We need a petrol quadcopter drone that flies medical supplies from the district hospital to outlying clinics when the roads are flooded. The clinics can get petrol, but they have no mains power they can count on. It carries 22.7 kg of blood, fluids and drugs in a detachable cargo box of at least 75 litres. The biggest single pack measures 165 mm across its corners. Fully loaded it should fly for 25 minutes and cruise at 15 m/s. We'd build about 20 a year, and I'd like each one to cost us no more than €25,000 in parts and labour.

The yards are small, so keep it within 2.8 m across the turning rotors. Two people have to lift it over a fence, so 35 kg at most with the tank and box empty. It picks up and drops the box with nobody near the rotors, and our pilots can put it down to within about 60 mm. Without the box it has to take a 1 m/s touchdown on bare ground. Expect dry weather and afternoons of 35 °C.

If an engine quits on the way, it must come down under control with its load, not drop. We also need to be able to kill it at any moment from outside the rotors. We already stock and charge 7.4 V lithium packs for our other gear, so run the electronics off those.

**Design reasoning**

## From 22.7 kg of cargo to kilowatts

I set a budget of 27.1 kg for the dry aircraft with its empty box. Adding up the pieces gives about 31.1 kg, so I size for the heavier figure. With cargo and 2.8 kg of fuel that is 56.6 kg, or about 560 N.

The spread limit sets the rotors. Stock 435 mm helicopter blades give 969 mm discs, 2.95 m² in all. Ideal hover power is 560^1.5 / √(2 × 1.225 × 2.95) = 4.9 kW. At a rotor efficiency of 0.6 that is 8.2 kW. For climb and gusts I want half as much lift again: an estimated 890 N at 15.2 kW.

Two 120 cc boxer twins of 9.3 kW give 18.6 kW, and one alone just about covers this hover, though not once a brake and a parachute are added.

## Keeping four rotors turning on one engine

| Option | At the brief's limits | Verdict |
|---|---|---|
| One engine per rotor, steered by throttle | A dead engine loses a corner | Out |
| Generator and four motors | Two conversions at 90% turn 8.2 kW into 10.1 kW, over one engine's 9.3 | Out |
| Shafts and bevel gears in the arms | Eight bevel pairs in oil-tight housings | Out on cost |
| Four arm belts on one shaft | Levels 24 mm apart put a belt's corner 57 mm from the tube's axis; the tube has 48.5 | Out |
| Three geared shafts, one belt per arm | Belt's corner at 41 mm | Chosen |

All rotors share one speed, so blade pitch does the steering. Each outer shaft drives one arm, and the centre shaft drives the other two from stacked pulleys. Three equal gears turn the centre shaft backwards, so the rotors' torques cancel. The masts stand 1,540 and 1,360 mm apart, and neighbouring discs clear each other by 58 mm.

## From 7,500 rpm to the blades

- **Speeds:** 22 to 62 teeth, then 26 to 24, turn 7,500 rpm into 2,660 and 2,880.
- **Clutch and freewheel:** the clutch holds 17 N m against the engine's 12.7. The freewheel, rated at 85 N m, sees 12.7 × 62/22 = 36 N m and lets the rotors outrun a dead engine.
- **Gears:** on one engine, three quarters of 8.2 kW crosses one mesh. That is 22 N m, or 490 N on a 10 mm wide tooth of module 1.5: about 78 MPa in hardened 16MnCr5.
- **Mast:** 15.2 kW / 4 at 302 rad/s is 12.6 N m, a net belt pull of 412 N.
- **Arm:** 222 N of lift, 559 mm from the socket's mouth, is 124 N m. The 100 × 1.5 mm tube sees 11 MPa, and some three times that beside the arm stop's rivet holes. The belts set its diameter.

## Pitch control through a hollow mast

A servo at each tip lifts a rod through the mast, and a spider on top moves four blades from −4 to +14 degrees. I allow 0.5 N m a blade. On 17.5 mm pitch arms that is 114 N on the rod. The lever divides it by 61/26, so the 12 mm servo horn needs 0.58 N m. The servo is rated at 0.7 and stalls at 2. The full range takes about 0.11 s.

A 55 g blade with its centre near 280 mm pulls 1.4 kN. It hangs on a shanked 12.9 bolt; a screw threaded to the head must not replace it.

## Picking up a box unattended

The loaded box weighs 26.8 kg, so the latch carries 263 N. An electromagnet would draw current all flight and drop the box if power failed. A spring-held ball coupling needs power only to open. Its servo gives at least 0.7 / 0.012 × 86/31 = 160 N at the sleeve, against an estimated 100 N to lift it under load.

A 150 mm funnel guides the plug, and four dogs turn the box square. Loaded, the aircraft rests on its box; empty, it stands on four spring loops.

## Cooling, fuel and the stop circuit

With no propeller, the engines need a flywheel and a fan, so one steel wheel does both. It blows an estimated 0.02 m³/s through each cylinder's fins.

A 3.8 litre ring tank surrounds the latch. Four pickups feed an 80 ml header tank, so tilting doesn't starve the engines.

Two 7.4 V packs run the controls and one more runs each ignition. At 4.5 A the controls have 4.4 Ah, about an hour. Each ignition has its own stop relay. Both relays open from the pilot's radio stop or from a button on the boom behind the body. That button hangs under a rotor's disc, so it is only for use while the rotors stand. The pitch servos' leads run along the floor of the arm tubes, and no cable crosses a turning joint.

## Making twenty a year

The cost aim and this volume rule out injection moulds and castings.

| Pieces | Material | Process and what it asks |
|---|---|---|
| Plates, walls, engine brackets, tip housings | 6061-T6 | Laser-cut, sawn or turned, then milled; rounded pocket corners |
| Servo brackets, sensor boom | 5052-H32 | Laser-cut and bent; 3 mm bend radius |
| Arm tubes | 6061-T6 | Sawn and drilled stock |
| Pulleys | 7075-T6 | Turned, teeth milled; arm pulleys have one loose flange so the cutter runs out |
| Hubs, grips, spiders | 7075-T6 | Turned and milled |
| Shafts, masts, push rods | 42CrMo4 | Turned, seats ground |
| Gears | 16MnCr5 | Hobbed, hardened |
| Landing loops | 7075-T6 | Laser-cut strip, rolled |
| Fan housings, trays, funnel, antenna box | PA12 | Powder printed |
| Belt cover, tip guards | PC | Formed hot; 3° draft on the cover |
| Tank, cargo box | HDPE | Rotational moulding; rounded edges |

Engines, clutches, freewheels, belts, blades, bearings, servos and all electronics but the power board are bought.

## Threading endless belts

Each belt goes round its tip pulley before the mast goes in. All four arms slide in, and the shafts are lowered through the open belt loops. Jack screws then tension the belts and the sockets clamp the tubes. Engines, gears and the top plate follow, then the latch, upper belts, trays, tanks and cover. The rotor heads and the box come last.

Changing an arm belt means taking off the top plate, pulling a shaft, and drawing the mast together with its bonded lower bearing carrier. Removing a tray means taking off the funnel and tank. Both are workshop jobs.

## Check against the brief

| Target | Verdict |
|---|---|
| 22.7 kg payload | To be tested: an estimated 890 N of lift for 560 N, or about 600 N with 3.9 kg of brake and parachute |
| 75 litres, 165 mm packs | Met: about 87 litres, 188 mm clear between the roof beams |
| 25 minutes loaded | To be tested: 3.6 usable litres at an estimated 2 ml/s is 30 minutes, or 27 with brake and parachute |
| 15 m/s | To be tested: blade spindles are estimated good to 18 m/s, which becomes the speed limit |
| 2.8 m spread | Met: 2.51 m |
| 35 kg empty | Open until brake and parachute are weighed: about 31.1 kg without them, already 4 kg over my budget |
| Pickup within 60 mm | To be tested: funnel radius is 75 mm |
| 1 m/s touchdown | To be tested on level ground, not met on rough: 29.8 kg brings 3.7 J a loop, or 4.2 J with brake and parachute, against an estimated 5.6 J. The weight adds up to 1 J a loop over their 12 mm of travel, and on rough ground two loops alone would get at least 7.5 J each, so the loops must be made to take more |
| 35 °C | To be tested: cylinder heads, and the printed fan housing near the tailpipe |
| Engine failure | To be tested: 9.3 kW less drive losses barely covers 8.2, and not the 9.1 that brake and parachute can make of it, so expect a slow sink, and a faster one on a hot day; its rate has to be worked out against what box and dock take on landing |
| Stop from outside the rotors | Not shown for the whole route: the radio stop cuts both engines, but its range has to be worked out; the rotors then coast down until the brake is added |
| 7.4 V packs | Voltage met, by four 7.4 V packs; I still have to ask whether yours fit the cradles, made for 34 × 22 × 62 mm, and give 25 A |
| Petrol but no sure mains at the clinics | Open: 25 minutes out and 25 back take 3.75 of the controls' 4.4 Ah, and ageing and waiting time must be added to that sum. Two-stroke oil and a charged hand-held starter have to be kept there or carried |
| €25,000 | Not costed, and brake and parachute come on top; stock material, belts and printed housings serve it |

## Turning blades and a snapped belt

Whoever starts the engines stands between two discs, and relies on the idle hold and the automatic ignition cut. That isn't enough, so a safe start is missed. A radio-worked brake on the centre shaft must hold all four rotors during starting, against both engines' 2 × 36 = 72 N m, and stop them after a shutdown. It must not be able to close in flight, and the centre gear's key, which carries less than half of that torque in the air, must be checked for it. The brake's kind and its place on the shaft have to be worked out.

One broken arm belt loses a rotor, and the second engine can't help with that, so a safe descent after it is missed too. A parachute must bring the loaded aircraft down, and its release must cut both engines, or the blades can catch its lines; its size, its mounting and the lowest height at which it still opens have to be worked out.

The model below has neither brake nor parachute yet, and I won't release it without both. Together with the stronger loops they must fit into the 3.9 kg left under the 35 kg limit, and their weight quickens the sink on one engine.

design.py (build123d, millimetres) builds the pieces and their assembly, and ends with product, the parts list, where each made piece names the folder of its shop programs. Its other words: bodies: what moves as one, the first standing still; joins: how the copies of a body hold; joints: a tree, each at 0 in the pose drawn; loops: pins that close a linkage; couples: gears, screws, belts and cables; followers: pushed along until they touch; springs: their two ends; cables: drawn only; order: each copy with the way it comes from, and how far; show: about six seconds of the product at work; yearly: how many are made in a year; spec: the ratings, loads, sizes and flows of such a product; drives: what moves each axis; tools: tool points with their payload; balances: it walks, flies, swims or balances. Part 1 of 4:

FILE: design.py
"""Gasoline heavy-lift quadcopter with its cargo box: two engines, three geared shafts, four belt-driven collective-pitch rotors."""

from math import acos, asin, atan2, cos, degrees, hypot, pi, radians, sin, sqrt, tan

from build123d import *


# ---- Standards
THREAD = {2: 0.4, 3: 0.5, 4: 0.7, 5: 0.8, 6: 1.0, 8: 1.25, 10: 1.5, 12: 1.75}  # metric coarse pitches
COUNTERSINK = 9.4  # for ISO 10642 M4
CLEAR = {2: 2.4, 3: 3.4, 4: 4.5, 5: 5.5, 6: 6.6, 10: 10.5}  # clearance holes
BELT_PITCH, PITCH_LINE, GROOVE_D, GROOVE_DEPTH, TOOTH_R, BELT_BACK = 8, 0.686, 5.4, 3.4, 0.8, 2.2  # HTD 8M
KEY, MAST_KEY = (5, 18, 4.5, 9.8), (3, 22, 4.2, 7.4)  # DIN 6885: width, length, and from the axis to the floor of the seat and the roof of the keyway
FREEWHEEL_KEY, WOODRUFF_KEY = (8, 16, 5, 2), (3, 13, 4.3, 9.5)  # DIN 6885-3: width, length, height, depth in the freewheel's rings; DIN 6888 3 x 5: width, diameter, floor and roof
B6001, B6002, B6902, B686, B623 = (12, 28, 8), (15, 32, 9), (15, 28, 7), (6, 13, 5), (3, 10, 4)  # bore, outside, width
FREEWHEEL, SEAL = (25, 52, 20), (25, 35, 7)  # CSK25 PP and DIN 3760: bore, outside, width
SERVO_HOLES = [(x, y) for x in (-34, 14) for y in (-5, 5)]  # standard servo, 48 x 10, about its output
SERVO_EAR, SERVO_DEPTH, SERVO_NOTCH, HORN_R, HORN_TOP = 2.5, 17, (-30.3, 10.3), 12, 15
BALL_D, BALL_FOOT, BALL_TOP, STUD_H = 4.75, 3.5, 2, 4.5  # link ball and ball stud for M2
PRESS, BOND, LEAD_IN, SUNK = 0.02, 0.03, 0.4, 0.2  # a seat under its ring, bush or pin; a bonded seat over it; the chamfer at a seat; a countersunk head under its face
UP, DOWN, FORE, AFT, LEFT, RIGHT = (0, 0, 1), (0, 0, -1), (1, 0, 0), (-1, 0, 0), (0, 1, 0), (0, -1, 0)

# ---- Skeleton
ARM_Z, ROTOR_UP = 634, 121  # arm axis over the floor; rotor plane over the arm axis
SHAFT_X, ARM_L = 90, 680  # main shafts beside the centre; shaft to mast
HANDS = (1, -1, 1, -1)  # seen from above: anticlockwise on the x arms, clockwise on the y arms
PHASES = (-1, 46, -1, 46)
BELT_STEP = 12
BELT_LEVELS = (0, BELT_STEP, 0, -BELT_STEP)
PITCH, PITCH_SWING = 5, 9  # blade pitch as drawn; it runs from -4 to +14

# ---- Centre body
BODY_L, BODY_W, WALL_H, PLATE, LEDGE, WEB, RIB = 330, 150, 160, 8, 2, 1.5, 8
FLOOR_Z, ROOF_Z = ARM_Z - WALL_H / 2, ARM_Z + WALL_H / 2
BELLY_Z, DECK_Z = FLOOR_Z - PLATE, ROOF_Z + PLATE
WALL_X, WALL_Y = (BODY_L - PLATE) / 2, (BODY_W - PLATE) / 2  # middle planes of the walls
SIDE_SCREWS_X, END_SCREWS_Y, CORNER_SCREWS_Z = (-156, -26, 26, 156), (-40, 40), (-50, 50)
RIM_SCREWS = [(x, s * WALL_Y) for x in SIDE_SCREWS_X for s in (-1, 1)] + [(s * WALL_X, y) for y in END_SCREWS_Y for s in (-1, 1)]
WALL_FRAME, WALL_RIB = (13, 4), 5  # round the side walls' pockets: at the ends, and along the plates
DOWELS = [(-WALL_X, 0), (WALL_X, 0)]
SHAFTS = [(SHAFT_X, 0), (-SHAFT_X, 0), (0, 0)]
SEAT_DEPTH, SEAT_LIP, END_FLOAT = 6.5, 26, 0.4
GROMMET_AT, GROMMET_HOLE, LEAD_HOLE = (54, -57), 20, 12  # in the side walls, and in the plates
POSTS, CONDUIT, PICKUP, BREATHER, LATCH_LEAD = [(0, -24), (0, 24)], (0, 60), (0, 44), (0, -38), (-32, 24)
SUMP_R, SUMP_T, SUMP_FLOOR, SUMP_DEPTH, SUMP_BOSS_R = 49, 2, 1.5, 18, 54  # the gears' oil bath under the top plate
SUMP_SCREWS = [(s * x, t * y) for x, y in ((SHAFT_X / 2, SUMP_BOSS_R), (SHAFT_X + SUMP_BOSS_R * cos(radians(50)), SUMP_BOSS_R * sin(radians(50)))) for s in (-1, 1) for t in (-1, 1)]

# ---- Arms
TUBE_D, TUBE_WALL, TUBE_L, TUBE_PLAY, COLLAR_PLAY = 100, 1.5, 575, 0.1, 0.3
SOCKET_D, SOCKET_IN, FLANGE_D, FLANGE_T, RING_D, SOCKET_OUT = 106, 16, 130, 4, 104, 46  # a thin sleeve stands out from the flange and gives the tube a seat of 62 mm
SOCKET_SCREWS = [(60 * cos(radians(a)), 60 * sin(radians(a))) for a in (45, 135, 225, 315)]
LUG_W, PINCH_R, PINCH_ROW, SLIT = 28, 57, (11, 24, 37), 3  # pinch clamp under the arm
COLLAR_D, COLLAR_BACK, TUBE_END, COLLAR_FACE = 105, -64, -48, -42  # along the arm, from the mast
EAR_W, EAR_IN, EAR_OUT, WINDOW_W, CARRIER_D = 68, 31, 39, 72, 38
TUBE_SCREW_X, TUBE_SCREW_ANGLES, CLINCH_HOLE = -56, (45, 135, 225, 315), 4.2
GUARD_T, GUARD_HOLE, GUARD_SCREW_Z, GUARD_SIDE_X = 1, 3.8, 35, -20
GUARD_SCREWS = [((EAR_W / 2 * cos(radians(a)), EAR_W / 2 * sin(radians(a)), s * GUARD_SCREW_Z), (cos(radians(a)), sin(radians(a)), 0)) for s, angles in ((1, (-60, 0, 60)), (-1, (-60, 60))) for a in angles]
GUARD_SCREWS += [((GUARD_SIDE_X, s * EAR_W / 2, GUARD_SCREW_Z), (0, s, 0)) for s in (-1, 1)]
LEG_W, LEG_T, LEG_TOP, LEG_FOOT = 25, 3, -40, 64
LEG_PATH = [(31.5, -13, 30), (87, -92, 26), (6, -28, 240)]  # straight, then the angle and radius of a bend
LEG_KNEE_R, LEG_SCREWS = 26, [(-6.5, -45.5), (6.5, -45.5)]
FOOT_SCREW, FOOT_SLIDE, FOOT_BUSH, SLIDE_STRIP = 10, (-2, 40), (4.3, 6, 4), (56, 12, 1.5)  # the loop's inner foot slides on a strip under the tube, guided by a bush in a slot
RIVNUT_D, RIVNUT_RIM = 6, 1
STOP_ANGLE, STOP_GAP, STOP_W, STOP_HOLES, JACK_R, JACK_SEAT = 8, 14, 14, (14, 31), 59.5, 3  # a jack screw beside each clamp's slit
STOP_X = BODY_W / 2 + SOCKET_OUT + STOP_GAP - ARM_L
JACK_AT = (JACK_R * sin(radians(STOP_ANGLE)), -JACK_R * cos(radians(STOP_ANGLE)))

# ---- Drive
# At 7,500 rpm of the engines the rotors turn at 2,880. They lift the loaded aircraft (560 N) at 9.7 degrees of pitch with 8.2 kW, and give 890 N at 14 degrees with 15.2 kW.
SMALL_TEETH, LARGE_TEETH, INNER_TEETH, TIP_TEETH = 22, 62, 26, 24
ARM_BELT_W, TOP_BELT_W, TOP_BELT_Z = 20, 25, 756.5
INNER_RECESS, TIP_RECESS, PULLEY_WEB = (25, 53), (20, 48), 3  # diameters
PULLEY_L, PULLEY_RIM, INNER_FLANGE_D, TIP_FLANGE_D = 2 * BELT_STEP, 1.5, 72, 66
GEAR_MODULE, GEAR_TEETH, GEAR_W, GEAR_Z, BACKLASH = 1.5, 60, 10, 698, 0.12
SHAFT_D, HUB_BORE, SHAFT_Z, UPPER_BEARING_Z = 15, 15.03, FLOOR_Z - SEAT_DEPTH, ROOF_Z + SEAT_DEPTH - B6002[2]
GEAR_HUB_L, SPACER_L, SHAFT_HOLLOW, FREEWHEEL_Z, FREEWHEEL_SHOULDER = 32, 21.5, 11, 747, 5
LARGE_Z, LARGE_L, LARGE_WEB, LARGE_RIB, LARGE_HUB_D = 743, 27, 2.5, 13, 104
LARGE_SCREWS = [(59 * cos(radians(a)), 59 * sin(radians(a))) for a in range(0, 360, 60)]
ENGINE_REACH, ENGINE_BEARING = 193.3, -64.7  # from its main shaft; the reach suits a 736 mm belt
ENGINE_AT = (SHAFT_X + ENGINE_REACH * cos(radians(ENGINE_BEARING)), ENGINE_REACH * sin(radians(ENGINE_BEARING)))
ENGINE_TURN, ENGINE_FEET, ENGINE_SLIDE = 45, [(x, y) for x in (-31, 31) for y in (-26, 26)], 5
NOSE_Z, PROP_HUB_Z, PROP_HUB_D = 125, 140, 42  # over the engine's foot
FLYWHEEL_D, FLYWHEEL_RIM, FLYWHEEL_WEB, FLYWHEEL_HUB, FLYWHEEL_Z = 124, (10, 10), 2, 20, -22  # on the crankshaft's rear end, under the wing
TAPER_D, TAPER, FLYWHEEL_BOSS, CRANK_THREAD, FLYWHEEL_HOLE = 14, 1 / 5, 28, (12, 15.5), 10  # the seat's small end and its taper
VANES, VANE_T, VANE_H, FAN_EYE = 12, 2, 16, 76  # under the flywheel's web
FAN_R, FAN_T, FAN_FLOOR, FAN_RAMP = 66.5, 1.3, -40, (70, -15)  # inside the flywheel's housing, which stands out beyond the wing
GRILLE_BAR, GRILLE_RING, GRILLE_H, FLOOR_RIB_R = 2, 1.5, 7, 52  # the inlet's bars run on under the floor as ribs, with one more ring under the vanes
VOLUTE = [(-64, 57), (-112, 16), (-112, -15)]  # corners of each of its two arms
OUTLET_X, OUTLET_SLOTS, OUTLET_SLOT, OUTLET_TOP = 89.5, 5, (7.2, 26), 2  # under the fins of each cylinder
FAN_SCREWS, FAN_EARS = [(-34, 0), (34, 0), (0, 33)], [(s * x, s * y) for x, y in ((71, 22.5), (92, -41)) for s in (-1, 1)]
HOSE_EYES, HOSE_EYE_D = [(-49.5, y, -2) for y in (30, -30)], 9.5  # hold the fuel hose and the throttle's lead
PROP_SCREWS = [(14.5 * cos(radians(a)), 14.5 * sin(radians(a))) for a in (45, 135, 225, 315)]
CYLINDERS, PORT_X, PORT_Y, PORT_SCREW_Z = [(1, 81), (-1, 63)], 50, 40, 16  # side and height of each cylinder
THROTTLE_AT, THROTTLE_SERVO_Z = (10, -57), 41
BRACKET_Z, BRACKET_SCREWS, SHORT_POST = ROOF_Z - PLATE, [(112, -92), (156, -92)], (146, -116)
SHORT_POSTS = [(s * SHORT_POST[0], s * SHORT_POST[1]) for s in (1, -1)]
CLUTCH_Z, CLUTCH_D, CLUTCH_W, DRUM_WEB, SMALL_FLANGE_D = ROOF_Z - SEAT_DEPTH + B6002[2], 54, 20, 3, 61
DRUM_SCREWS = [(19 * cos(radians(a)), 19 * sin(radians(a))) for a in (45, 135, 225, 315)]
STARTER_HEX, STARTER_D = 12, 36  # a hand-held starter's socket reaches each engine shaft through the cover
IGNITION_AT, IGNITION_EAR = (4, 88), 36  # under the wing, from the engine's axis
IGNITION_SCREWS = [(IGNITION_AT[0] + s * IGNITION_EAR, IGNITION_AT[1]) for s in (-1, 1)]

# ---- Rotor
MAST_D, MAST_BORE, MAST_FOOT, MAST_TOP, BEARING_OUT = 10, 6, -41, 108, 38  # heights over the arm axis
JOURNAL_D, JOURNAL_TOP = B6001[0], 50  # the mast is thicker where the belt pulls on it
HUB_ARM, HUB_ARM_W, HUB_T, HUB_NECK, HUB_NECK_D, HUB_TOP = 23.5, 13, 14, -43, 18, 15
CLAMP, CLAMP_SLIT, HUB_SCREW_AT, DRIVE_PIN_AT = (14, 23, 16), (1, 22), (7.6, -38.5), (5.2, -31)  # a split clamp ends the neck, its screws and pins to either side of the mast
GUIDE_PIN, HUB_FLATS, BUSH = (2.75, 11), 11, (5, 7, 5)  # bears on the push rod's flat
GRIP_FROM, GRIP_SHOULDER, FORK_X, BOLT_X, GRIP_W, GRIP_H, FORK_GAP = 25, 32, 47.5, 59.5, 17, 19, 13.2
BLADE_BOLT_D, BLADE_BOLT_L, BLADE_BOLT_SHANK = 4, 25, 17.5  # the blade swings on a plain shank, which reaches into the fork's lower cheek
THRUST_T, SHIM_T, SPINDLE_PILOT, SPINDLE_L, SPINDLE_THREAD = 4.5, 0.5, 11, 30, 9.5  # each spindle is an ISO 7379 shoulder screw, whose deep pilot keeps the blade's bending off its neck
SPINDLE_END = HUB_ARM - SPINDLE_PILOT + SPINDLE_L
HORN_Y, LINK_L, SPIDER_T, ROD_D = 17.5, 58, 5, 5
LINK_X, LINK_Y, LINK_Z = GRIP_FROM - BALL_FOOT, HORN_Y * cos(radians(PITCH)), HORN_Y * sin(radians(PITCH))
SPIDER_Z = ROTOR_UP + LINK_Z + LINK_L
ROD_TRAVEL = HORN_Y * sin(radians(PITCH_SWING))
BLADE_L, CHORD, LEAD, BLADE_ROOT_R = 435, 37, 11, 10
LEVER_Z, LEVER_T, PIVOT_X, TAIL_X, TAIL_Y, YOKE_W, CHEEK = -51, 6, 26, -35, 18.5, 19, 3
SERVO_AT = (TAIL_X - HORN_R, TAIL_Y - BALL_FOOT - HORN_TOP, LEVER_Z + LINK_L)
FRAME_T, FRAME_SCREW_Z, PIVOT_GRIP = 6, 35, 8
FRAME_SCREWS = [(SERVO_AT[1] - FRAME_T / 2, s * FRAME_SCREW_Z) for s in (-1, 1)]

# ---- Cover and antenna box
COVER_TOP, COVER_RIM, COVER_T, COVER_SIDE, COVER_R, COVER_END_R, COVER_DRAFT = 780, 735, 1.8, 1.5, 97, 36, 3  # formed from 2 mm sheet, which thins most at the sides
POST_SPIGOT = 6.5  # stands through the cover, so that the screw clamps metal
COVER_HOLES = [(POST_SPIGOT + 0.5, POSTS), (POST_SPIGOT + 2.5, SHORT_POSTS), (LEAD_HOLE, [CONDUIT]), (STARTER_D, [ENGINE_AT, (-ENGINE_AT[0], -ENGINE_AT[1])])]
CASE_L, CASE_W, CASE_H, CASE_R, CASE_T, CASE_FLOOR = 172, 70, 25, 16, 2, 3
ANTENNAS, ANTENNA_L, CASE_SCREW_Z = [(-68, -14), (68, 14)], 128, 7

# ---- Under the body
SHEET, BEND_R = 3, 3
GUARD_Z, FUNNEL_T, FUNNEL_D, FUNNEL_THROAT, FUNNEL_W, CURB = 484, 3, 150, 20, 230, (2, 14)  # the funnel's underside is 35 mm above the loops' feet
COLUMNS, COLUMN_D = [(x, y) for x in (-72, 72) for y in (-72, 72)], 12
TANK_W, TANK_ACROSS, TANK_H, TANK_T, TANK_WELL, TANK_PLAY, STOPPER_AT, STOPPER_D = 400, 272, 53, 2.5, (184, 178, 38), 0.8, (110, 125), 24  # 3.8 litres
PICKUP_AT, PICKUP_D = (180, 36), 14  # a fuel pickup at both ends of both lobes
FUEL_PICKUPS = [(s * x, s * y) for x, y in (PICKUP_AT, PICKUP_AT[::-1]) for s in (1, -1)]
HEADER, HEADER_AT, HEADER_PORTS, SHELF_L = (36, 84, 31), (64, 0, 508.5), (-9, 3), 48  # the header tank, on a shelf of the funnel
TANK_Z = GUARD_Z + FUNNEL_T
TANK_TOP = TANK_Z + TANK_H
PADS, PAD = [(x, y) for x in (-102, 102) for y in (-71, 71)], (16, 10, 8)  # sponge between plate and tank, squeezed by a quarter
BOOM_X, BOOM_W, BOOM_T, BOOM_Y, BOOM_SCREW_X, BOOM_SCREWS_Y, BOOM_TAB_W = -38, 44, 1.5, (80, 405), 12, (90, 130), 36
BOOM_SCREWS = [(s * BOOM_SCREW_X, y) for y in BOOM_SCREWS_Y for s in (-1, 1)]  # close to the boom's lips
RADIO_STOP_Y, SWITCHES_Y, CHARGE_Y, STOP_SWITCH_Y, CAMERA_Y, SONAR_Y, SENSOR_SCREW_X = 195, (228, 248, 268), 292, 320, 357, 390, 11
WINDOW_X, WINDOW_Y, WINDOW_WIDTH = (47, 148), 49, 34  # four windows in the bottom plate, through which the trays come out
TRAY_L, TRAY_W, TRAY_T, FIN_H, STANDOFF = 322, 33, 2.5, 58, 4
TRAY_SCREWS = [(x, WINDOW_Y) for x in (-153.5, -39, 39, 153.5)]
BATTERY, PACKS_X, CRADLE_H, TIE_W, TIE_T = (34, 22, 62), (-84, -121), 36, 16, 1.2  # the packs stand upright
TERMINAL_X, TERMINAL_Z, PACK_FUSE = 12.5, 56, (6, 5, 16)
HEAT_MAT, HEAT_MAT_AT = (76, 56, 3), (106, -48)  # inside each side wall, between muffler and packs
BOARD_AT = (sum(WINDOW_X) / 2, WINDOW_Y + TRAY_W / 2 - TRAY_T - STANDOFF, 31)  # on edge, over the plate's underside
BOARD_W, BOARD_Y, BOARD_T, BOARD_HOLES = 88, (-26, 46), 1.6, [(x, y) for x in (-40, 40) for y in (-22, 22)]
PLUGS = {"pack A": (-29, -21), "pack B": (-29, -12), "switch": (19, -22), "stop": (29.5, 29), "autopilot": (-12, 20), "computer": (36, 42), **{f"servo {k + 1}": (-38.5 + 7.7 * k, 5) for k in range(7)},
         **{f"{name} {e + 1}": (x, y) for e, y in enumerate((-12, 10)) for name, x in (("pack", 19), ("switch", 28), ("ignition", 37))}}  # sockets on the power board
BRACKET_FOOT, BRACKET_HOLES = 22, [(-25, -18), (5, -18)]  # servo bracket: its foot from the output axis; holes along the case and down the foot
DOCK_D, DOCK_BORE, DOCK_MOUTH_Z, DOCK_FLANGE_Z, DOCK_BALL_Z, DOCK_BALL_R, LOCK_BALL, LATCH_TRAVEL = 26, 16.2, 518.5, BELLY_Z - 3, 526.7, 10, 6, 5
DOCK_SCREWS = [(20 * cos(radians(a)), 20 * sin(radians(a))) for a in (0, 120, 240)]
SLEEVE_Z, SPRING_Z, SLEEVE_GROOVE, HEAD_R, HEAD_Z = 521.2, 529.5, 3.15, 8, DOCK_BALL_Z + 2.4
LATCH_Z, LATCH_PIVOT_X, LATCH_TAIL_Y, LATCH_T, LATCH_RING = 526.5, 31, 18.5, 9, (20.5, 25)  # the latch lever
LATCH_SERVO = Plane((-67, LATCH_TAIL_Y - STUD_H - HORN_TOP, BELLY_Z - BRACKET_FOOT), x_dir=AFT, z_dir=LEFT).location
LATCH_TILT = degrees(asin(LATCH_TRAVEL / 2 / LATCH_PIVOT_X))
HORN_SHUT, HORN_OPEN = (a + degrees(asin(((LATCH_Z - LATCH_SERVO.position.Z) * cos(radians(a)) - (LATCH_PIVOT_X - LATCH_SERVO.position.X) * sin(radians(a))) / HORN_R)) for a in (LATCH_TILT, -LATCH_TILT))
BELLY_TAPS = [*[(x, s * y) for x, y in TRAY_SCREWS for s in (-1, 1)], *DOCK_SCREWS, *COLUMNS, *[(BOOM_X + x, y) for x, y in BOOM_SCREWS],
              *[tuple((LATCH_SERVO * Pos(x, BRACKET_FOOT, z)).position)[:2] for x, z in BRACKET_HOLES]]

# ---- Cargo box
BOX, BOX_R, BOX_FOOT_R, BOX_T, HATCH = 450, 20, 10, 3, 190
BEAM, BEAM_L, BEAM_Y, BEAM_SCREW_X, LID_SCREW_X = (20, 20, 1.5), 400, 104, 190, 62  # two channels under the roof take the lid's load to the walls
LID, LID_T = (212, 232, 42), 3
LID_SCREWS, BEAM_SCREWS = ([(s * x, y) for y in (-BEAM_Y, BEAM_Y) for s in (-1, 1)] for x in (LID_SCREW_X, BEAM_SCREW_X))
LID_TOP = BOX + RIVNUT_RIM + LID_T
DOG_R, DOG_D, DOG_TOP, DOG_PLAY, DOG_ANGLES = 86, 10, 503, 0.3, (45, 135, 225, 315)  # four dogs on the lid key the box to the funnel
DOGS = [(DOG_R * cos(radians(a)), DOG_R * sin(radians(a))) for a in DOG_ANGLES]


# ---- Features
def facing(at, way):
    """The place whose z axis points along way."""
    return Plane(at, z_dir=way).location


def spin(angle):
    return Rot(0, 0, angle)


def rod(d, length, *ats, way=UP, mode=Mode.ADD):
    with Locations(*[facing((*at, 0)[:3], way) for at in ats]):
        Cylinder(d / 2, length, align=(Align.CENTER, Align.CENTER, Align.MIN), mode=mode)


def hole(d, depth, *ats, way=DOWN):
    rod(d, depth, *ats, way=way, mode=Mode.SUBTRACT)


def tapped(d, depth, *ats, way=DOWN):
    """A blind thread, with its core hole two pitches deeper."""
    hole(d, depth, *ats, way=way)
    hole(d - THREAD[d], depth + 2 * THREAD[d], *ats, way=way)


def sink(d, *ats, way=DOWN):
    """A 90 degree countersink."""
    with Locations(*[facing(at, way) for at in ats]):
        Cone(d / 2, 0, d / 2, align=(Align.CENTER, Align.CENTER, Align.MIN), mode=Mode.SUBTRACT)


def seat(d, depth, *ats, way=DOWN):
    """A bore with its lead-in."""
    hole(d, depth, *ats, way=way)
    with Locations(*[facing((*at, 0)[:3], way) for at in ats]):
        Cone(d / 2 + LEAD_IN, d / 2, LEAD_IN, align=(Align.CENTER, Align.CENTER, Align.MIN), mode=Mode.SUBTRACT)


def block(x, y, z, mode=Mode.ADD):
    with Locations((min(x), min(y), min(z))):
        Box(abs(x[1] - x[0]), abs(y[1] - y[0]), abs(z[1] - z[0]), align=Align.MIN, mode=mode)


def at_z(points, z):
    return [(x, y, z) for x, y in points]


def broken(points):
    """A closed outline in which each corner (a, b, c) is chamfered by c."""
    out = []
    for k, (a, b, *c) in enumerate(points):
        for other in (points[k - 1], points[(k + 1) % len(points)]) if c else ():
            f = c[0] / hypot(other[0] - a, other[1] - b)
            out.append((a + (other[0] - a) * f, b + (other[1] - b) * f))
        out += [] if c else [(a, b)]
    return out


def half_section(points):
    """The face that a turned piece is revolved from, through corners (radius, z)."""
    return Face(Wire.make_polygon([(r, 0, z) for r, z in broken(points)]))


def dome(r, z):
    """Half a ball on the axis, its flat at z."""
    with Locations((0, 0, z)):
        Sphere(r, arc_size1=0, align=(Align.CENTER, Align.CENTER, Align.MIN))


def ring_section(bore, outside, z0, z1, edge=0):
    return [(r, z, edge) if edge else (r, z) for r, z in ((bore / 2, z0), (outside / 2, z0), (outside / 2, z1), (bore / 2, z1))]


def wrapped(a, ra, b, rb):
    """The face that a taut band round two circles encloses."""
    way, spread = atan2(b[1] - a[1], b[0] - a[0]), acos((ra - rb) / hypot(b[0] - a[0], b[1] - a[1]))
    on = lambda c, r, t: Vector(c[0] + r * cos(way + t), c[1] + r * sin(way + t))
    return Face(Wire([Edge.make_three_point_arc(on(a, ra, spread), on(a, ra, pi), on(a, ra, -spread)), Edge.make_line(on(a, ra, -spread), on(b, rb, -spread)),
                      Edge.make_three_point_arc(on(b, rb, -spread), on(b, rb, 0), on(b, rb, spread)), Edge.make_line(on(b, rb, spread), on(a, ra, spread))]))


def corners(sketch):
    """The vertices at which a sketch's outlines are not smooth."""
    found = []
    for v in sketch.vertices():
        ways = [e.tangent_at(end) for e in sketch.edges() for end in (0, 1) if (e.position_at(end) - Vector(v)).length < 1e-4]
        found += [v] if ways[0].cross(ways[-1]).length > 0.02 else []
    return found


def turned(points):
    with BuildPart() as piece:
        revolve(half_section(points), Axis.Z)
    return piece.part


def pitch_radius(teeth):
    return teeth * BELT_PITCH / (2 * pi)


def tip_radius(teeth):
    return pitch_radius(teeth) - PITCH_LINE


def groove_radius(teeth):
    return tip_radius(teeth) - GROOVE_DEPTH + GROOVE_D / 2


def belt_track(teeth):
    """What is cut from a pulley's blank: round grooves that flare out over rounded tips."""
    with BuildSketch() as wheel:
        Circle(tip_radius(teeth))
        with PolarLocations(groove_radius(teeth), teeth):
            Circle(GROOVE_D / 2, mode=Mode.SUBTRACT)
        fillet(wheel.vertices(), TOOTH_R)
    with BuildSketch() as track:
        Circle(tip_radius(teeth) + 5)
        add(wheel.sketch, mode=Mode.SUBTRACT)
    return track.sketch


def keyway(z0, z1, key=KEY):
    block((0, key[3]), (-key[0] / 2, key[0] / 2), (z0, z1), Mode.SUBTRACT)


def key_seats(*heights, key=KEY, slide=0):
    with BuildSketch(Plane.YZ.offset(key[2])) as seats:
        with Locations(*[(0, z) for z in heights]):
            SlotOverall(key[1] + slide, key[0], rotation=90)
    return seats.sketch


# ---- Centre body
def on_wings(points):
    """Places that are given from an engine's axis, on both wings."""
    return [tuple((Rot(0, 0, turn) * Pos(*ENGINE_AT) * Rot(0, 0, ENGINE_TURN) * Pos(*at)).position)[:2] for turn in (0, 180) for at in points]


def make_bottom_plate():
    """Laser-cut and bored: a spine from end wall to end wall for the bearings and the cargo, and two wings for the engines."""
    with BuildPart() as plate:
        with BuildSketch() as outline:
            Rectangle(BODY_L + 2 * LEDGE, BODY_W + 2 * LEDGE)
            for turn in (0, 180):
                with Locations(Rot(0, 0, turn)):
                    Polygon((82, 0), (82, -142), (168, -228), (176, -228), (226, -178), (226, -168), (167, -95), (167, 0), align=None)
            with Locations((BOOM_X, BOOM_SCREWS_Y[0])):
                Rectangle(BOOM_TAB_W, 2 * (BOOM_SCREWS_Y[1] - BOOM_SCREWS_Y[0] + 9))
            fillet(corners(outline), 5)
            with GridLocations(sum(WINDOW_X), 2 * WINDOW_Y, 2, 2):  # windows
                RectangleRounded(WINDOW_X[1] - WINDOW_X[0], WINDOW_WIDTH, 2, mode=Mode.SUBTRACT)
            with Locations((0, -WINDOW_Y - 1), (0, WINDOW_Y + 1)):
                RectangleRounded(56, 30, 8, mode=Mode.SUBTRACT)
            with Locations((-134, 0), (134, 0)):
                RectangleRounded(40, 42, 8, mode=Mode.SUBTRACT)
            with Locations(*on_wings([(0, 0)])):
                Circle(27, mode=Mode.SUBTRACT)
            with Locations(*on_wings(ENGINE_FEET)):
                SlotCenterToCenter(ENGINE_SLIDE, CLEAR[5] + 0.5, rotation=ENGINE_BEARING, mode=Mode.SUBTRACT)
        extrude(amount=PLATE)
        with BuildSketch() as under_wings:
            with PolarLocations(0, 2):
                Polygon((88, -81), (128, -81), (139, -92), (157, -92), (185, -127), (166, -127), (123, -170), (96, -143), (96, -131), (88, -123), align=None)
            fillet(under_wings.vertices(), 3.2)
        extrude(amount=PLATE - WEB, mode=Mode.SUBTRACT)
        with BuildSketch(Plane.XY.offset(PLATE)):  # pockets in the spine
            with Locations((53, 0)):
                RectangleRounded(32, 50, 5.5)
            with Locations((-46, 1)):
                RectangleRounded(46, 28, 5.5)
        extrude(amount=WEB - PLATE, mode=Mode.SUBTRACT)
        seat(B6002[1] - PRESS, SEAT_DEPTH, *at_z(SHAFTS, PLATE))
        hole(SEAT_LIP, PLATE, *SHAFTS, way=UP)
        hole(CLEAR[4], PLATE, *RIM_SCREWS, way=UP)
        sink(COUNTERSINK, *at_z(RIM_SCREWS, 0), way=UP)
        hole(4, PLATE, *DOWELS, *BELLY_TAPS, way=UP)
        hole(3, PLATE, *on_wings(IGNITION_SCREWS + FAN_SCREWS), (LATCH_PIVOT_X, 0), way=UP)
        hole(LEAD_HOLE, PLATE, LATCH_LEAD, way=UP)
    return plate.part


def make_top_plate():
    """The lid of the gear case. Each engine's bracket hangs under one of its two wings, whose slots let the engine slide along its belt."""
    (x0, y), (x1, _) = BRACKET_SCREWS
    with BuildPart() as plate:
        with BuildSketch() as outline:
            Rectangle(BODY_L + 2 * LEDGE, BODY_W + 2 * LEDGE)
            with PolarLocations(0, 2):
                Polygon((x0 - 11, 0), (x0 - 11, y - 11), (x1 + 11, y - 11), (x1 + 11, 0), align=None)
            fillet(corners(outline), 5)
            for turn in (0, 180):
                with Locations(Rot(0, 0, turn)), Locations(*BRACKET_SCREWS):
                    SlotCenterToCenter(ENGINE_SLIDE, CLEAR[6], rotation=ENGINE_BEARING, mode=Mode.SUBTRACT)
        extrude(amount=PLATE)
        with BuildSketch() as pockets:
            Rectangle(BODY_L - 2 * PLATE - 4, BODY_W - 2 * PLATE - 4)
            SlotCenterToCenter(2 * SHAFT_X, 2 * (SUMP_R + SUMP_T + 1), mode=Mode.SUBTRACT)
            with Locations(*SUMP_SCREWS):
                Circle(5, mode=Mode.SUBTRACT)
            with GridLocations(SHAFT_X, 0, 2, 1):
                Rectangle(10, BODY_W, mode=Mode.SUBTRACT)
            SlotCenterToCenter(2 * SHAFT_X, 2 * (SUMP_R - 1))
            Rectangle(BODY_L, RIB, mode=Mode.SUBTRACT)
            with Locations(*SHAFTS):
                Circle(B6002[1] / 2 + 4, mode=Mode.SUBTRACT)
            with Locations(*SHAFTS[:2]):
                Rectangle(RIB, BODY_W, mode=Mode.SUBTRACT)
            Rectangle(2 * RIB, BODY_W, mode=Mode.SUBTRACT)
            fillet(corners(pockets), 3.2)
        extrude(amount=PLATE - WEB, mode=Mode.SUBTRACT)
        seat(B6002[1] - PRESS, SEAT_DEPTH + END_FLOAT, *SHAFTS, way=UP)
        hole(SEAT_LIP, PLATE, *SHAFTS, way=UP)
        hole(CLEAR[4], PLATE, *RIM_SCREWS, way=UP)
        sink(COUNTERSINK, *at_z(RIM_SCREWS, PLATE))
        hole(CLEAR[3], PLATE, *SUMP_SCREWS, way=UP)
        hole(4, PLATE, *DOWELS, *POSTS, way=UP)
        hole(8, PLATE, PICKUP, BREATHER, way=UP)
        hole(LEAD_HOLE, PLATE, CONDUIT, way=UP)
    return plate.part


SEAL_Z = -SUMP_DEPTH - SEAL[2]


def make_gear_case():
    """A pan with 60 ml of gear oil, filled through the breather's hole and sealed to the top plate with a liquid gasket; z = 0 is its rim."""
    with BuildPart() as case:
        with BuildSketch() as plan:
            SlotCenterToCenter(2 * SHAFT_X, 2 * (SUMP_R + SUMP_T))
            with Locations(*SUMP_SCREWS):
                Circle(4)
            fillet(corners(plan), 5.5)
        extrude(amount=-SUMP_DEPTH - SUMP_FLOOR)
        rod(SEAL[1] + 5, 1 - SEAL_Z, *SHAFTS, way=DOWN)
        with BuildSketch():
            SlotCenterToCenter(2 * SHAFT_X, 2 * SUMP_R)
        extrude(amount=-SUMP_DEPTH, mode=Mode.SUBTRACT)
        seat(SEAL[1], SEAL[2], *at_z(SHAFTS, -SUMP_DEPTH))
        hole(SEAL[1] - 4, 1, *at_z(SHAFTS, SEAL_Z))
        tapped(3, 9.5, *SUMP_SCREWS)
    return case.part


def make_side_wall():
    """Lies flat, its outer face at z = 0: pocketed between a frame, four diagonal ribs and the socket's boss."""
    inner = (BODY_L - 2 * WALL_FRAME[0], WALL_H - 2 * WALL_FRAME[1])
    with BuildPart() as wall:
        block((-BODY_L / 2, BODY_L / 2), (-WALL_H / 2, WALL_H / 2), (-PLATE, 0))
        with BuildSketch() as pockets:
            Rectangle(*inner)
            Circle(FLANGE_D / 2 + 1, mode=Mode.SUBTRACT)
            Rectangle(64, WALL_H, mode=Mode.SUBTRACT)
            for s in (-1, 1):
                Rectangle(2 * BODY_L, WALL_RIB, rotation=s * degrees(atan2(inner[1], inner[0])), mode=Mode.SUBTRACT)
            fillet(corners(pockets), 4.5)
        extrude(amount=WEB - PLATE, mode=Mode.SUBTRACT)
        seat(SOCKET_D + 0.2, PLATE, (0, 0))
        hole(GROMMET_HOLE, PLATE, GROMMET_AT)
        hole(4, PLATE, *SOCKET_SCREWS)
        hole(CLEAR[4], PLATE, *[(s * WALL_X, z) for s in (-1, 1) for z in CORNER_SCREWS_Z])
        for s in (-1, 1):
            tapped(4, 10, *[(x, s * WALL_H / 2, -PLATE / 2) for x in SIDE_SCREWS_X], way=(0, -s, 0))
    return wall.part


def make_end_wall():
    half = BODY_W / 2 - PLATE
    with BuildPart() as wall:
        block((-half, half), (-WALL_H / 2, WALL_H / 2), (-PLATE, 0))
        with BuildSketch(Plane.XY.offset(-PLATE)) as pockets:  # from inside
            Rectangle(2 * half - 8, WALL_H - 8)
            Circle(SOCKET_D / 2 + 3, mode=Mode.SUBTRACT)
            Rectangle(10, WALL_H, mode=Mode.SUBTRACT)
            with GridLocations(BODY_W - 42, 0, 2, 1):
                Rectangle(32, 2 * CORNER_SCREWS_Z[1] + RIB, mode=Mode.SUBTRACT)
            with Locations(*[(x, s * WALL_H / 2) for x in END_SCREWS_Y for s in (-1, 1)]):
                SlotOverall(30, RIB, rotation=90, mode=Mode.SUBTRACT)
            fillet(corners(pockets), 3.2)
        extrude(amount=PLATE - WEB, mode=Mode.SUBTRACT)
        seat(SOCKET_D + 0.2, PLATE, (0, 0))
        hole(4, PLATE, *SOCKET_SCREWS)
        for s in (-1, 1):
            tapped(4, 10, *[(x, s * WALL_H / 2, -PLATE / 2) for x in END_SCREWS_Y], way=(0, -s, 0))
            hole(4 - PRESS, 9, (0, s * WALL_H / 2, -PLATE / 2), way=(0, -s, 0))
            tapped(4, 9.5, *[(s * half, z, -PLATE / 2) for z in CORNER_SCREWS_Z], way=(-s, 0, 0))
    return wall.part


SOCKET = [((TUBE_D + TUBE_PLAY) / 2, -SOCKET_IN, 0.5), (RING_D / 2, -SOCKET_IN, 0.4), (RING_D / 2, -PLATE - 1), (SOCKET_D / 2, -PLATE), (SOCKET_D / 2, 0), (FLANGE_D / 2, 0), (FLANGE_D / 2, SOCKET_OUT), ((TUBE_D + TUBE_PLAY) / 2, SOCKET_OUT, 1)]


def make_arm_socket():
    """A slit sleeve that three screws clamp on the arm: it slips at 310 N m, twice the moment of full thrust and belt. The tip of the jack screw that tensions the belt stands in its lug, and so keeps the mast upright."""
    with BuildPart() as socket:
        revolve(half_section(SOCKET), Axis.Z)
        with BuildSketch(Plane.XY.offset(FLANGE_T)) as waste:
            Circle(FLANGE_D)
            Circle(RING_D / 2, mode=Mode.SUBTRACT)
            with Locations((0, -FLANGE_D / 2)):
                Rectangle(LUG_W, FLANGE_D / 2, mode=Mode.SUBTRACT)
            fillet(waste.vertices().filter_by(lambda v: abs(hypot(v.X, v.Y) - RING_D / 2) < 0.01 and v.Y < -1), 4.2)
        extrude(amount=SOCKET_OUT, mode=Mode.SUBTRACT)
        block((-SLIT / 2, SLIT / 2), (-FLANGE_D, 0), (-SOCKET_IN, SOCKET_OUT), Mode.SUBTRACT)
        hole(CLEAR[4], FLANGE_T, *SOCKET_SCREWS, way=UP)
        hole(CLEAR[4], LUG_W / 2 + 1, *[(0, -PINCH_R, z) for z in PINCH_ROW], way=FORE)
        hole(4, LUG_W / 2 + 1, *[(0, -PINCH_R, z) for z in PINCH_ROW], way=AFT)
        hole(5.1, JACK_SEAT, (*JACK_AT, SOCKET_OUT))
    return socket.part


def make_engine_bracket():
    """Holds the bearing under the clutch, in line with the belt's pull."""
    first, second = BRACKET_SCREWS
    with BuildPart() as bracket:
        with BuildSketch():
            add(wrapped(first, 9, second, 9))
            add(wrapped(first, 9, ENGINE_AT, 21))
            add(wrapped(second, 9, ENGINE_AT, 21))
            Polygon(first, ENGINE_AT, second, align=None)
            add(wrapped((153, -133), 9, (157, -141), 10), mode=Mode.SUBTRACT)
            add(wrapped((126, -99), 7, (141, -99), 7), mode=Mode.SUBTRACT)
        extrude(amount=PLATE)
        seat(B6002[1] - PRESS, SEAT_DEPTH, (*ENGINE_AT, PLATE))
        hole(SEAT_LIP, PLATE, ENGINE_AT, way=UP)
        hole(6, PLATE, *BRACKET_SCREWS, way=UP)
        hole(4, PLATE, SHORT_POST, way=UP)
    return bracket.part


# ---- Shafts, gears and pulleys
def shaft_section(shoulder, top):
    """Heights over the floor, drawn from the shaft's foot: the lower journal, a hollow waist up to the pulley's seat, and a plain length to the top."""
    r, waist, low, hollow = SHAFT_D / 2, 9, B6002[2], shoulder - SHAFT_Z - 8
    return [(SHAFT_HOLLOW / 2, 0), (r, 0, 0.5), (r, low), (waist, low), (waist, shoulder - SHAFT_Z), (r, shoulder - SHAFT_Z), (r, top - SHAFT_Z, 0.5), (0, top - SHAFT_Z), (0, hollow), (SHAFT_HOLLOW / 2, hollow)]


CLAMP_GAP, MAIN_TOP = 0.5, FREEWHEEL_Z + FREEWHEEL[2]  # the end washers bear on the stack, not on the shaft
MAIN_SHAFT = shaft_section(ARM_Z - PULLEY_L / 2, MAIN_TOP - CLAMP_GAP)
CENTRE_SHAFT = shaft_section(ARM_Z - PULLEY_L, UPPER_BEARING_Z + B6002[2] - CLAMP_GAP)
GEAR_KEY_Z = UPPER_BEARING_Z - GEAR_HUB_L / 2
MAIN_KEYS, CENTRE_KEYS = (ARM_Z, GEAR_KEY_Z, FREEWHEEL_Z + FREEWHEEL_SHOULDER), (ARM_Z - BELT_STEP, ARM_Z + BELT_STEP, GEAR_KEY_Z)


def keyed_shaft(section, keys):
    with BuildPart() as shaft:
        revolve(half_section(section), Axis.Z)
        extrude(key_seats(*[z - SHAFT_Z for z in keys]), KEY[0], mode=Mode.SUBTRACT)
        tapped(6, 13, (0, 0, section[7][1]))
    return shaft.part


def make_main_shaft():
    return keyed_shaft(MAIN_SHAFT, MAIN_KEYS)


def make_centre_shaft():
    return keyed_shaft(CENTRE_SHAFT, CENTRE_KEYS)


ENGINE_SHAFT_Z, ENGINE_BEARING_Z, ENGINE_KEY_Z, ENGINE_FLANGE = FLOOR_Z + PROP_HUB_Z, CLUTCH_Z - B6002[2], CLUTCH_Z + 2 + CLUTCH_W / 2, 5
SMALL_Z, SMALL_BEARINGS_Z, ENGINE_CLIP_Z = TOP_BELT_Z - TOP_BELT_W / 2 - 0.5, TOP_BELT_Z - B6902[2], TOP_BELT_Z + B6902[2]
STARTER_Z = (ENGINE_CLIP_Z + 3, COVER_TOP - 3.5)
ENGINE_SHAFT = [(r, z - ENGINE_SHAFT_Z, *edge) for r, z, *edge in (
    (0, ENGINE_SHAFT_Z + 5), (5, ENGINE_SHAFT_Z + 5), (5, ENGINE_SHAFT_Z, 0.4), (PROP_HUB_D / 2, ENGINE_SHAFT_Z, 0.4), (PROP_HUB_D / 2, ENGINE_SHAFT_Z + ENGINE_FLANGE, 0.4), (9.5, ENGINE_SHAFT_Z + ENGINE_FLANGE),
    (9.5, ENGINE_BEARING_Z), (SHAFT_D / 2, ENGINE_BEARING_Z), (SHAFT_D / 2, ENGINE_CLIP_Z), (7.15, ENGINE_CLIP_Z), (7.15, ENGINE_CLIP_Z + 1.1), (SHAFT_D / 2, ENGINE_CLIP_Z + 1.1), (SHAFT_D / 2, STARTER_Z[0] - 0.5),
    (7, STARTER_Z[0]), (7, STARTER_Z[1], 1), (0, STARTER_Z[1]))]


def make_engine_shaft():
    """Bolts to the engine's propeller hub, on its 10 mm pilot, and ends in a hexagon for the starter."""
    with BuildPart() as shaft:
        revolve(half_section(ENGINE_SHAFT), Axis.Z)
        with BuildSketch(Plane.XY.offset(STARTER_Z[0] - ENGINE_SHAFT_Z)):
            Circle(SHAFT_D)
            RegularPolygon(STARTER_HEX / 2, 6, major_radius=False, mode=Mode.SUBTRACT)
        extrude(amount=STARTER_Z[1] - STARTER_Z[0], mode=Mode.SUBTRACT)
        extrude(key_seats(ENGINE_KEY_Z - ENGINE_SHAFT_Z), KEY[0], mode=Mode.SUBTRACT)
        hole(CLEAR[5], ENGINE_FLANGE, *PROP_SCREWS, way=UP)
    return shaft.part


def taper_r(z):
    """The radius of the flywheel's seat, so far over its small end."""
    return (TAPER_D + TAPER * z) / 2


FLYWHEEL = [(taper_r(0), 0), (FAN_EYE / 2, 0), (FAN_EYE / 2, -VANE_H), (FLYWHEEL_D / 2, -VANE_H), (FLYWHEEL_D / 2, FLYWHEEL_RIM[1], 0.5), (FLYWHEEL_BOSS / 2, FLYWHEEL_RIM[1]),
            (FLYWHEEL_BOSS / 2, FLYWHEEL_HUB, 0.5), (taper_r(FLYWHEEL_HUB), FLYWHEEL_HUB, 0.4)]
FLYWHEEL_RECESS = (FLYWHEEL_BOSS + 1, FLYWHEEL_D - 2 * FLYWHEEL_RIM[0])  # diameters


def make_flywheel():
    """Stands in for the propeller, as a mass (0.0016 kg m2 with crank and clutch) and as a fan. Its nut, at 60 N m, draws it onto a taper that holds 120 N m, against firing pulses of 70.
    The engine's screws are reached through two holes in its web."""
    with BuildPart() as wheel:
        revolve(half_section(FLYWHEEL), Axis.Z)
        revolve(half_section(ring_section(*FLYWHEEL_RECESS, FLYWHEEL_WEB, FLYWHEEL_RIM[1])), Axis.Z, mode=Mode.SUBTRACT)
        with BuildSketch():
            Circle(FLYWHEEL_D)
            with PolarLocations(FLYWHEEL_D / 2, VANES, start_angle=180 / VANES):
                Rectangle(FLYWHEEL_D - FAN_EYE + 2, VANE_T, mode=Mode.SUBTRACT)
        extrude(amount=-VANE_H, mode=Mode.SUBTRACT)
        with PolarLocations(hypot(*ENGINE_FEET[0]), 2):
            Hole(FLYWHEEL_HOLE / 2)
        keyway(0, FLYWHEEL_HUB, WOODRUFF_KEY)
    return wheel.part


def fan_plan(wall=0):
    """A circle round the flywheel that opens, the way it turns, into an arm under each cylinder."""
    (x, y), tongue = VOLUTE[0], VOLUTE[-1][1]
    start = atan2(y, x) - acos(FAN_R / hypot(x, y))
    arm = [Vector(*p) for p in ((FAN_R * cos(start), FAN_R * sin(start)), *VOLUTE, (-sqrt(FAN_R ** 2 - tongue ** 2), tongue))]
    with BuildSketch() as plan:
        with BuildLine():
            for s in (-1, 1):
                Polyline(*[p * s for p in arm])
                ThreePointArc(arm[-1] * s, (0, -s * FAN_R), arm[0] * -s)
        make_face()
        fillet(corners(plan), 4)
        if wall:
            offset(amount=wall)
    return plan.sketch


FAN_SPLIT, FAN_EAR_D, FAN_EAR_T = -PLATE - FAN_T, 13, 2


def make_fan_cover():
    """Lies under the wing and shuts the flywheel in from above. Each of its two slotted outlets blows 0.02 m3/s at 22 m/s up through a cylinder's fins."""
    pitch = OUTLET_SLOT[0] + FAN_T
    with BuildPart() as cover:
        extrude(Pos(0, 0, FAN_SPLIT) * fan_plan(FAN_T), FAN_T, dir=UP)
        rod(FAN_EAR_D, FAN_T, *at_z(FAN_EARS, FAN_SPLIT))
        rod(9, 8, *at_z(FAN_EARS, FAN_SPLIT))
        with BuildSketch(Plane.XY.offset(FAN_SPLIT)):
            with GridLocations(2 * OUTLET_X, 0, 2, 1):
                Rectangle(OUTLET_SLOTS * pitch + FAN_T, OUTLET_SLOT[1] + 2 * FAN_T)
        extrude(amount=OUTLET_TOP - FAN_SPLIT)
        with BuildSketch(Plane.XY.offset(FAN_SPLIT)):
            with GridLocations(2 * OUTLET_X, 0, 2, 1), GridLocations(pitch, 0, OUTLET_SLOTS, 1):
                Rectangle(*OUTLET_SLOT)
        extrude(amount=OUTLET_TOP - FAN_SPLIT, mode=Mode.SUBTRACT)
        rod(HOSE_EYE_D + 4, 5, *HOSE_EYES, way=LEFT)
        hole(HOSE_EYE_D, 5, *HOSE_EYES, way=LEFT)
        for d, places in ((FLYWHEEL_BOSS + ENGINE_SLIDE + 3, [(0, 0)]), (ENGINE_SLIDE + 12, ENGINE_FEET), (CLEAR[3], FAN_SCREWS)):
            hole(d, FAN_T, *at_z(places, -PLATE))
        hole(4, 8, *at_z(FAN_EARS, FAN_SPLIT), way=UP)
    return cover.part


def fan_form(wall=0):
    """The room round the flywheel, or with a wall its outside; the floor rises toward each outlet."""
    end, (foot, top) = wall - VOLUTE[-1][0], FAN_RAMP
    half = [(foot + wall / 2, FAN_FLOOR - wall), (end, top - wall / 2), (end, FAN_SPLIT)]
    with BuildPart() as form:
        extrude(Pos(0, 0, FAN_SPLIT) * fan_plan(wall), FAN_SPLIT - FAN_FLOOR + wall, dir=DOWN)
        with BuildSketch(Plane.XZ):
            Polygon(*half, *[(-x, z) for x, z in half[::-1]], align=None)
        extrude(amount=FLYWHEEL_D, both=True, mode=Mode.INTERSECT)
    return form.part

def make_fan_guard():
    """The pan round the flywheel. Ribs keep the floor off the vanes when a hand presses on it."""
    radii = (FAN_EYE / 2, FAN_EYE / 2 - 9, FAN_EYE / 2 - 18)
    with BuildPart() as guard:
        add(fan_form(FAN_T))
        rod(FAN_EAR_D, FAN_EAR_T, *at_z(FAN_EARS, FAN_SPLIT), way=DOWN)
        add(fan_form(), mode=Mode.SUBTRACT)
        with BuildSketch(Plane.XY.offset(FAN_FLOOR)):
            for r in radii:
                Circle(r)
                Circle(r - 7.5, mode=Mode.SUBTRACT)
        extrude(amount=-FAN_T, mode=Mode.SUBTRACT)
        with BuildSketch(Plane.XY.offset(FAN_FLOOR)):
            for r in (FLOOR_RIB_R, *radii):
                Circle(r + GRILLE_RING)
                Circle(r, mode=Mode.SUBTRACT)
            with PolarLocations(0, 3):
                Rectangle(2 * FAN_R, GRILLE_BAR)
        extrude(amount=-GRILLE_H)
        hole(CLEAR[3], FAN_EAR_T, *at_z(FAN_EARS, FAN_SPLIT))
    return guard.part


SPACER, LONG_SPACER = ring_section(SHAFT_D + 0.2, 20, 0, SPACER_L, 0.3), ring_section(SHAFT_D + 0.2, 20, 0, SPACER_L + BELT_STEP, 0.3)


def make_spacer():
    return turned(SPACER)


def make_long_spacer():
    return turned(LONG_SPACER)


GEAR_TIP, GEAR_HUB_TOP = GEAR_MODULE * (GEAR_TEETH + 2) / 2, UPPER_BEARING_Z - GEAR_Z
GEAR = [(HUB_BORE / 2, GEAR_HUB_TOP - GEAR_HUB_L, 0.5), (SEAL[0] / 2, GEAR_HUB_TOP - GEAR_HUB_L, 1), (SEAL[0] / 2, 0), (GEAR_TIP, 0), (GEAR_TIP, GEAR_W), (HUB_BORE / 2, GEAR_W, 0.3)]
GEAR_RECESS = (13, 40, 2.5)  # from and to what radius, and the web that is left
GEAR_SPACER = ring_section(SHAFT_D + 0.2, 20.4, 0, GEAR_HUB_TOP - GEAR_W, 0.3)


def make_gear_spacer():
    """Between a gear and its bearing's inner ring; it also covers the keyway."""
    return turned(GEAR_SPACER)


def make_gear():
    """Dips into the oil; its hub is ground for the seal."""
    pitch = GEAR_MODULE * GEAR_TEETH / 2
    base, root = pitch * cos(radians(20)), pitch - 1.25 * GEAR_MODULE
    involute = lambda r: tan(acos(base / r)) - acos(base / r)
    gap = lambda r: (pi * GEAR_MODULE / 2 + BACKLASH) / (2 * pitch) + involute(r) - involute(pitch)
    flank = [(r * cos(gap(r)), r * sin(gap(r))) for r in (root, pitch, GEAR_TIP + 0.2)]
    with BuildPart() as gear:
        revolve(half_section(GEAR), Axis.Z)
        with BuildSketch(mode=Mode.PRIVATE) as tooth_gap:
            with BuildLine():
                ThreePointArc(*flank)
                ThreePointArc(*[(x, -y) for x, y in flank])
                for x, y in (flank[0], flank[2]):
                    Line((x, y), (x, -y))
            make_face()
        with BuildSketch():
            with PolarLocations(0, GEAR_TEETH, start_angle=180 / GEAR_TEETH):
                add(tooth_gap.sketch)
        extrude(amount=GEAR_W, mode=Mode.SUBTRACT)
        revolve(half_section(ring_section(2 * GEAR_RECESS[0], 2 * GEAR_RECESS[1], GEAR_RECESS[2], GEAR_W)), Axis.Z, mode=Mode.SUBTRACT)
        with PolarLocations(26, 6, start_angle=30):
            Hole(9)
        keyway(-GEAR_HUB_L, GEAR_HUB_L)
    return gear.part


def arm_pulley_blank(bore, flange_d):
    """One flange is part of the pulley; the other is a loose disc, so that the cutter can reach the teeth."""
    return [(bore / 2, PULLEY_RIM - PULLEY_L / 2, 0.4), (flange_d / 2, PULLEY_RIM - PULLEY_L / 2), (flange_d / 2, PULLEY_L / 2), (bore / 2, PULLEY_L / 2, 0.4)]


INNER_PULLEY, TIP_PULLEY = arm_pulley_blank(HUB_BORE, INNER_FLANGE_D), arm_pulley_blank(JOURNAL_D + 0.03, TIP_FLANGE_D)


def arm_pulley(blank, teeth, recess, key):
    with BuildPart() as pulley:
        revolve(half_section(blank), Axis.Z)
        extrude(belt_track(teeth), PULLEY_L / 2 - PULLEY_RIM, both=True, mode=Mode.SUBTRACT)
        revolve(half_section(ring_section(*recess, -PULLEY_L / 2, PULLEY_L / 2 - PULLEY_WEB)), Axis.Z, mode=Mode.SUBTRACT)
        keyway(-PULLEY_L, PULLEY_L, key)
    return pulley.part


def make_inner_pulley():
    return arm_pulley(INNER_PULLEY, INNER_TEETH, INNER_RECESS, KEY)


def make_tip_pulley():
    return arm_pulley(TIP_PULLEY, TIP_TEETH, TIP_RECESS, MAST_KEY)


def make_inner_flange():
    return turned(ring_section(SHAFT_D + 0.3, INNER_FLANGE_D, 0, PULLEY_RIM))


def make_tip_flange():
    return turned(ring_section(JOURNAL_D + 0.3, TIP_FLANGE_D, 0, PULLEY_RIM))


SMALL_TRACK, SMALL_BORE = TOP_BELT_W + 1, B6902[1] - PRESS
SMALL_PULLEY = [(SMALL_BORE / 2, 0, 0.5), (SMALL_FLANGE_D / 2, 0), (SMALL_FLANGE_D / 2, SMALL_TRACK + 2), (12.5, SMALL_TRACK + 2), (12.5, ENGINE_CLIP_Z - SMALL_Z), (SMALL_BORE / 2, ENGINE_CLIP_Z - SMALL_Z)]


def make_small_pulley():
    """Turns on two bearings until the clutch bites; the lip of the clutch's drum is its lower flange."""
    with BuildPart() as pulley:
        revolve(half_section(SMALL_PULLEY), Axis.Z)
        extrude(belt_track(SMALL_TEETH), SMALL_TRACK, mode=Mode.SUBTRACT)
        tapped(4, 8.5, *DRUM_SCREWS, way=UP)
    return pulley.part


LARGE_RIM_R = tip_radius(LARGE_TEETH) - GROOVE_DEPTH - 2.3
LARGE_PULLEY = [(LARGE_RIM_R, 0), (tip_radius(LARGE_TEETH) + 2.5, 0), (tip_radius(LARGE_TEETH) + 2.5, LARGE_L), (LARGE_HUB_D / 2 + 0.03, LARGE_L),
                (LARGE_HUB_D / 2 + 0.03, LARGE_L - LARGE_RIB), (LARGE_RIM_R, LARGE_L - LARGE_RIB)]


def make_large_pulley():
    """A toothed ring under a thin web, with six ribs that stand on its hub."""
    with BuildPart() as pulley:
        revolve(half_section(LARGE_PULLEY), Axis.Z)
        extrude(belt_track(LARGE_TEETH), LARGE_L, mode=Mode.SUBTRACT)
        with BuildSketch() as pockets:
            Circle(LARGE_RIM_R)
            Circle(LARGE_HUB_D / 2 - 8, mode=Mode.SUBTRACT)
            with PolarLocations(LARGE_HUB_D / 2, len(LARGE_SCREWS)):
                Rectangle(50, RIB, mode=Mode.SUBTRACT)
            fillet(corners(pockets), 5.5)
        extrude(amount=LARGE_L - LARGE_WEB, mode=Mode.SUBTRACT)
        tapped(4, 9, *at_z(LARGE_SCREWS, LARGE_L - LARGE_RIB), way=UP)
    return pulley.part


HUB_FLOOR, HUB_RIM, FREEWHEEL_SEAT = LARGE_Z + LARGE_L - LARGE_RIB - FREEWHEEL_Z, LARGE_Z + LARGE_L - FREEWHEEL_Z, FREEWHEEL[1] - 0.05
HUB_BOSS, OUTER_KEY_R, INNER_KEY_R = 65, FREEWHEEL[1] / 2 - FREEWHEEL_KEY[3], FREEWHEEL[0] / 2 + FREEWHEEL_KEY[3] - FREEWHEEL_KEY[2] - 0.1  # the keys' floors
HUB_KEY, SLEEVE_KEY = ((*FREEWHEEL_KEY[:2], r, r + FREEWHEEL_KEY[2] + 0.1) for r in (OUTER_KEY_R, INNER_KEY_R))
PULLEY_HUB = [(FREEWHEEL_SEAT / 2, 0, 0.6), (HUB_BOSS / 2, 0, 0.5), (HUB_BOSS / 2, HUB_FLOOR - LARGE_WEB), (64, HUB_FLOOR - LARGE_WEB), (64, HUB_FLOOR), (LARGE_HUB_D / 2, HUB_FLOOR), (LARGE_HUB_D / 2, HUB_RIM, 0.5),
              (23, HUB_RIM), (23, FREEWHEEL[2]), (FREEWHEEL_SEAT / 2, FREEWHEEL[2])]
PULLEY_HUB_RECESS = (HUB_BOSS, LARGE_HUB_D - 3.5)  # diameters


def make_pulley_hub():
    """The dished centre of a large pulley, pressed and keyed onto the freewheel that lets the rotors outrun a dead engine. The key drives it when heat has eased the fit."""
    with BuildPart() as hub:
        revolve(half_section(PULLEY_HUB), Axis.Z)
        revolve(half_section(ring_section(*PULLEY_HUB_RECESS, HUB_FLOOR, HUB_RIM)), Axis.Z, mode=Mode.SUBTRACT)
        hole(CLEAR[4], LARGE_WEB, *at_z(LARGE_SCREWS, HUB_FLOOR))
        keyway(0, HUB_RIM, HUB_KEY)
    return hub.part


FREEWHEEL_SLEEVE = [(HUB_BORE / 2, -FREEWHEEL_SHOULDER, 0.4), (15, -FREEWHEEL_SHOULDER, 0.4), (15, 0), (FREEWHEEL[0] / 2 + 0.012, 0), (FREEWHEEL[0] / 2 + 0.012, FREEWHEEL[2], 0.6), (HUB_BORE / 2, FREEWHEEL[2], 0.4)]


def make_freewheel_sleeve():
    with BuildPart() as sleeve:
        revolve(half_section(FREEWHEEL_SLEEVE), Axis.Z)
        keyway(-FREEWHEEL_SHOULDER, FREEWHEEL[2])
        extrude(spin(180) * key_seats(FREEWHEEL[2] / 2, key=SLEEVE_KEY), FREEWHEEL_KEY[2], mode=Mode.SUBTRACT)
    return sleeve.part


# ---- Arms
FOOT_Z = -TUBE_D / 2 - SLIDE_STRIP[2]


def leg_course():
    """The centre line of a landing loop, in x and z from the mast: each stretch's start, heading, straight, and the angle and radius of its bend."""
    at, heading, course = Vector(COLLAR_FACE + LEG_T / 2, 0, LEG_TOP), -90, []
    way = lambda a: Vector(cos(radians(a)), 0, sin(radians(a)))
    for stretch in [*LEG_PATH, None]:
        if stretch is None:  # up to the foot, which lies under the tube
            turn = -180 - heading
            rise = FOOT_Z - LEG_T / 2 - at.Z - LEG_KNEE_R * (1 - cos(radians(turn)))
            stretch = (rise / sin(radians(heading)), turn, LEG_KNEE_R)
        straight, turn, radius = stretch
        course.append((at, heading, *stretch))
        at += way(heading) * straight + way(heading + turn / 2) * (2 * radius * abs(sin(radians(turn / 2))))
        heading += turn
    return course + [(at, heading, LEG_FOOT, 0, 0)]


LEG_COURSE = leg_course()
FOOT_X = LEG_COURSE[-1][0].X - LEG_FOOT + FOOT_SCREW


def make_landing_loop():
    """A leaf spring, screwed to the tip and sliding at its inner foot: it gives 12 mm and takes 5.6 J before it yields."""
    with BuildPart() as loop:
        with BuildLine() as centre:
            for (at, heading, straight, turn, _), after in zip(LEG_COURSE, LEG_COURSE[1:] + [None]):
                way = Vector(cos(radians(heading)), 0, sin(radians(heading)))
                Line(at, at + way * straight)
                if after:
                    TangentArc(at + way * straight, after[0], tangent=way)
        with BuildSketch(Plane(LEG_COURSE[0][0])):
            Rectangle(LEG_T, LEG_W)
        sweep(path=centre.wire())
        hole(CLEAR[4], LEG_T, *[(COLLAR_FACE, y, z) for y, z in LEG_SCREWS], way=FORE)
        with BuildSketch(Plane.XY.offset(FOOT_Z)):
            with Locations((FOOT_X + sum(FOOT_SLIDE) / 2, 0)):
                SlotCenterToCenter(FOOT_SLIDE[1] - FOOT_SLIDE[0], FOOT_BUSH[1] + 0.5)
        extrude(amount=-LEG_T, mode=Mode.SUBTRACT)
    return loop.part


def tube_way(angle):
    return Vector(0, cos(radians(angle)), sin(radians(angle)))


def make_arm_tube():
    with BuildPart() as tube:
        rod(TUBE_D, TUBE_L, (TUBE_END, 0, 0), way=AFT)
        hole(TUBE_D - 2 * TUBE_WALL, TUBE_L, (TUBE_END, 0, 0), way=AFT)
        for angle in TUBE_SCREW_ANGLES:
            hole(CLINCH_HOLE, TUBE_D, (TUBE_SCREW_X, 0, 0), way=tube_way(angle))
        hole(RIVNUT_D, TUBE_D, (FOOT_X, 0, 0))
        hole(RIVNUT_D, TUBE_D, *[(STOP_X + x, 0, 0) for x in STOP_HOLES], way=tube_way(STOP_ANGLE - 90))
    return tube.part


JACK_H, STOP_FOOT, STOP_POST, STOP_CHANNEL, CHANNEL_R = JACK_R - TUBE_D / 2 - RIVNUT_RIM, 3.5, 8, 8.4, 3.2
STOP_L, STOP_H = STOP_HOLES[1] + 5, JACK_H + 5
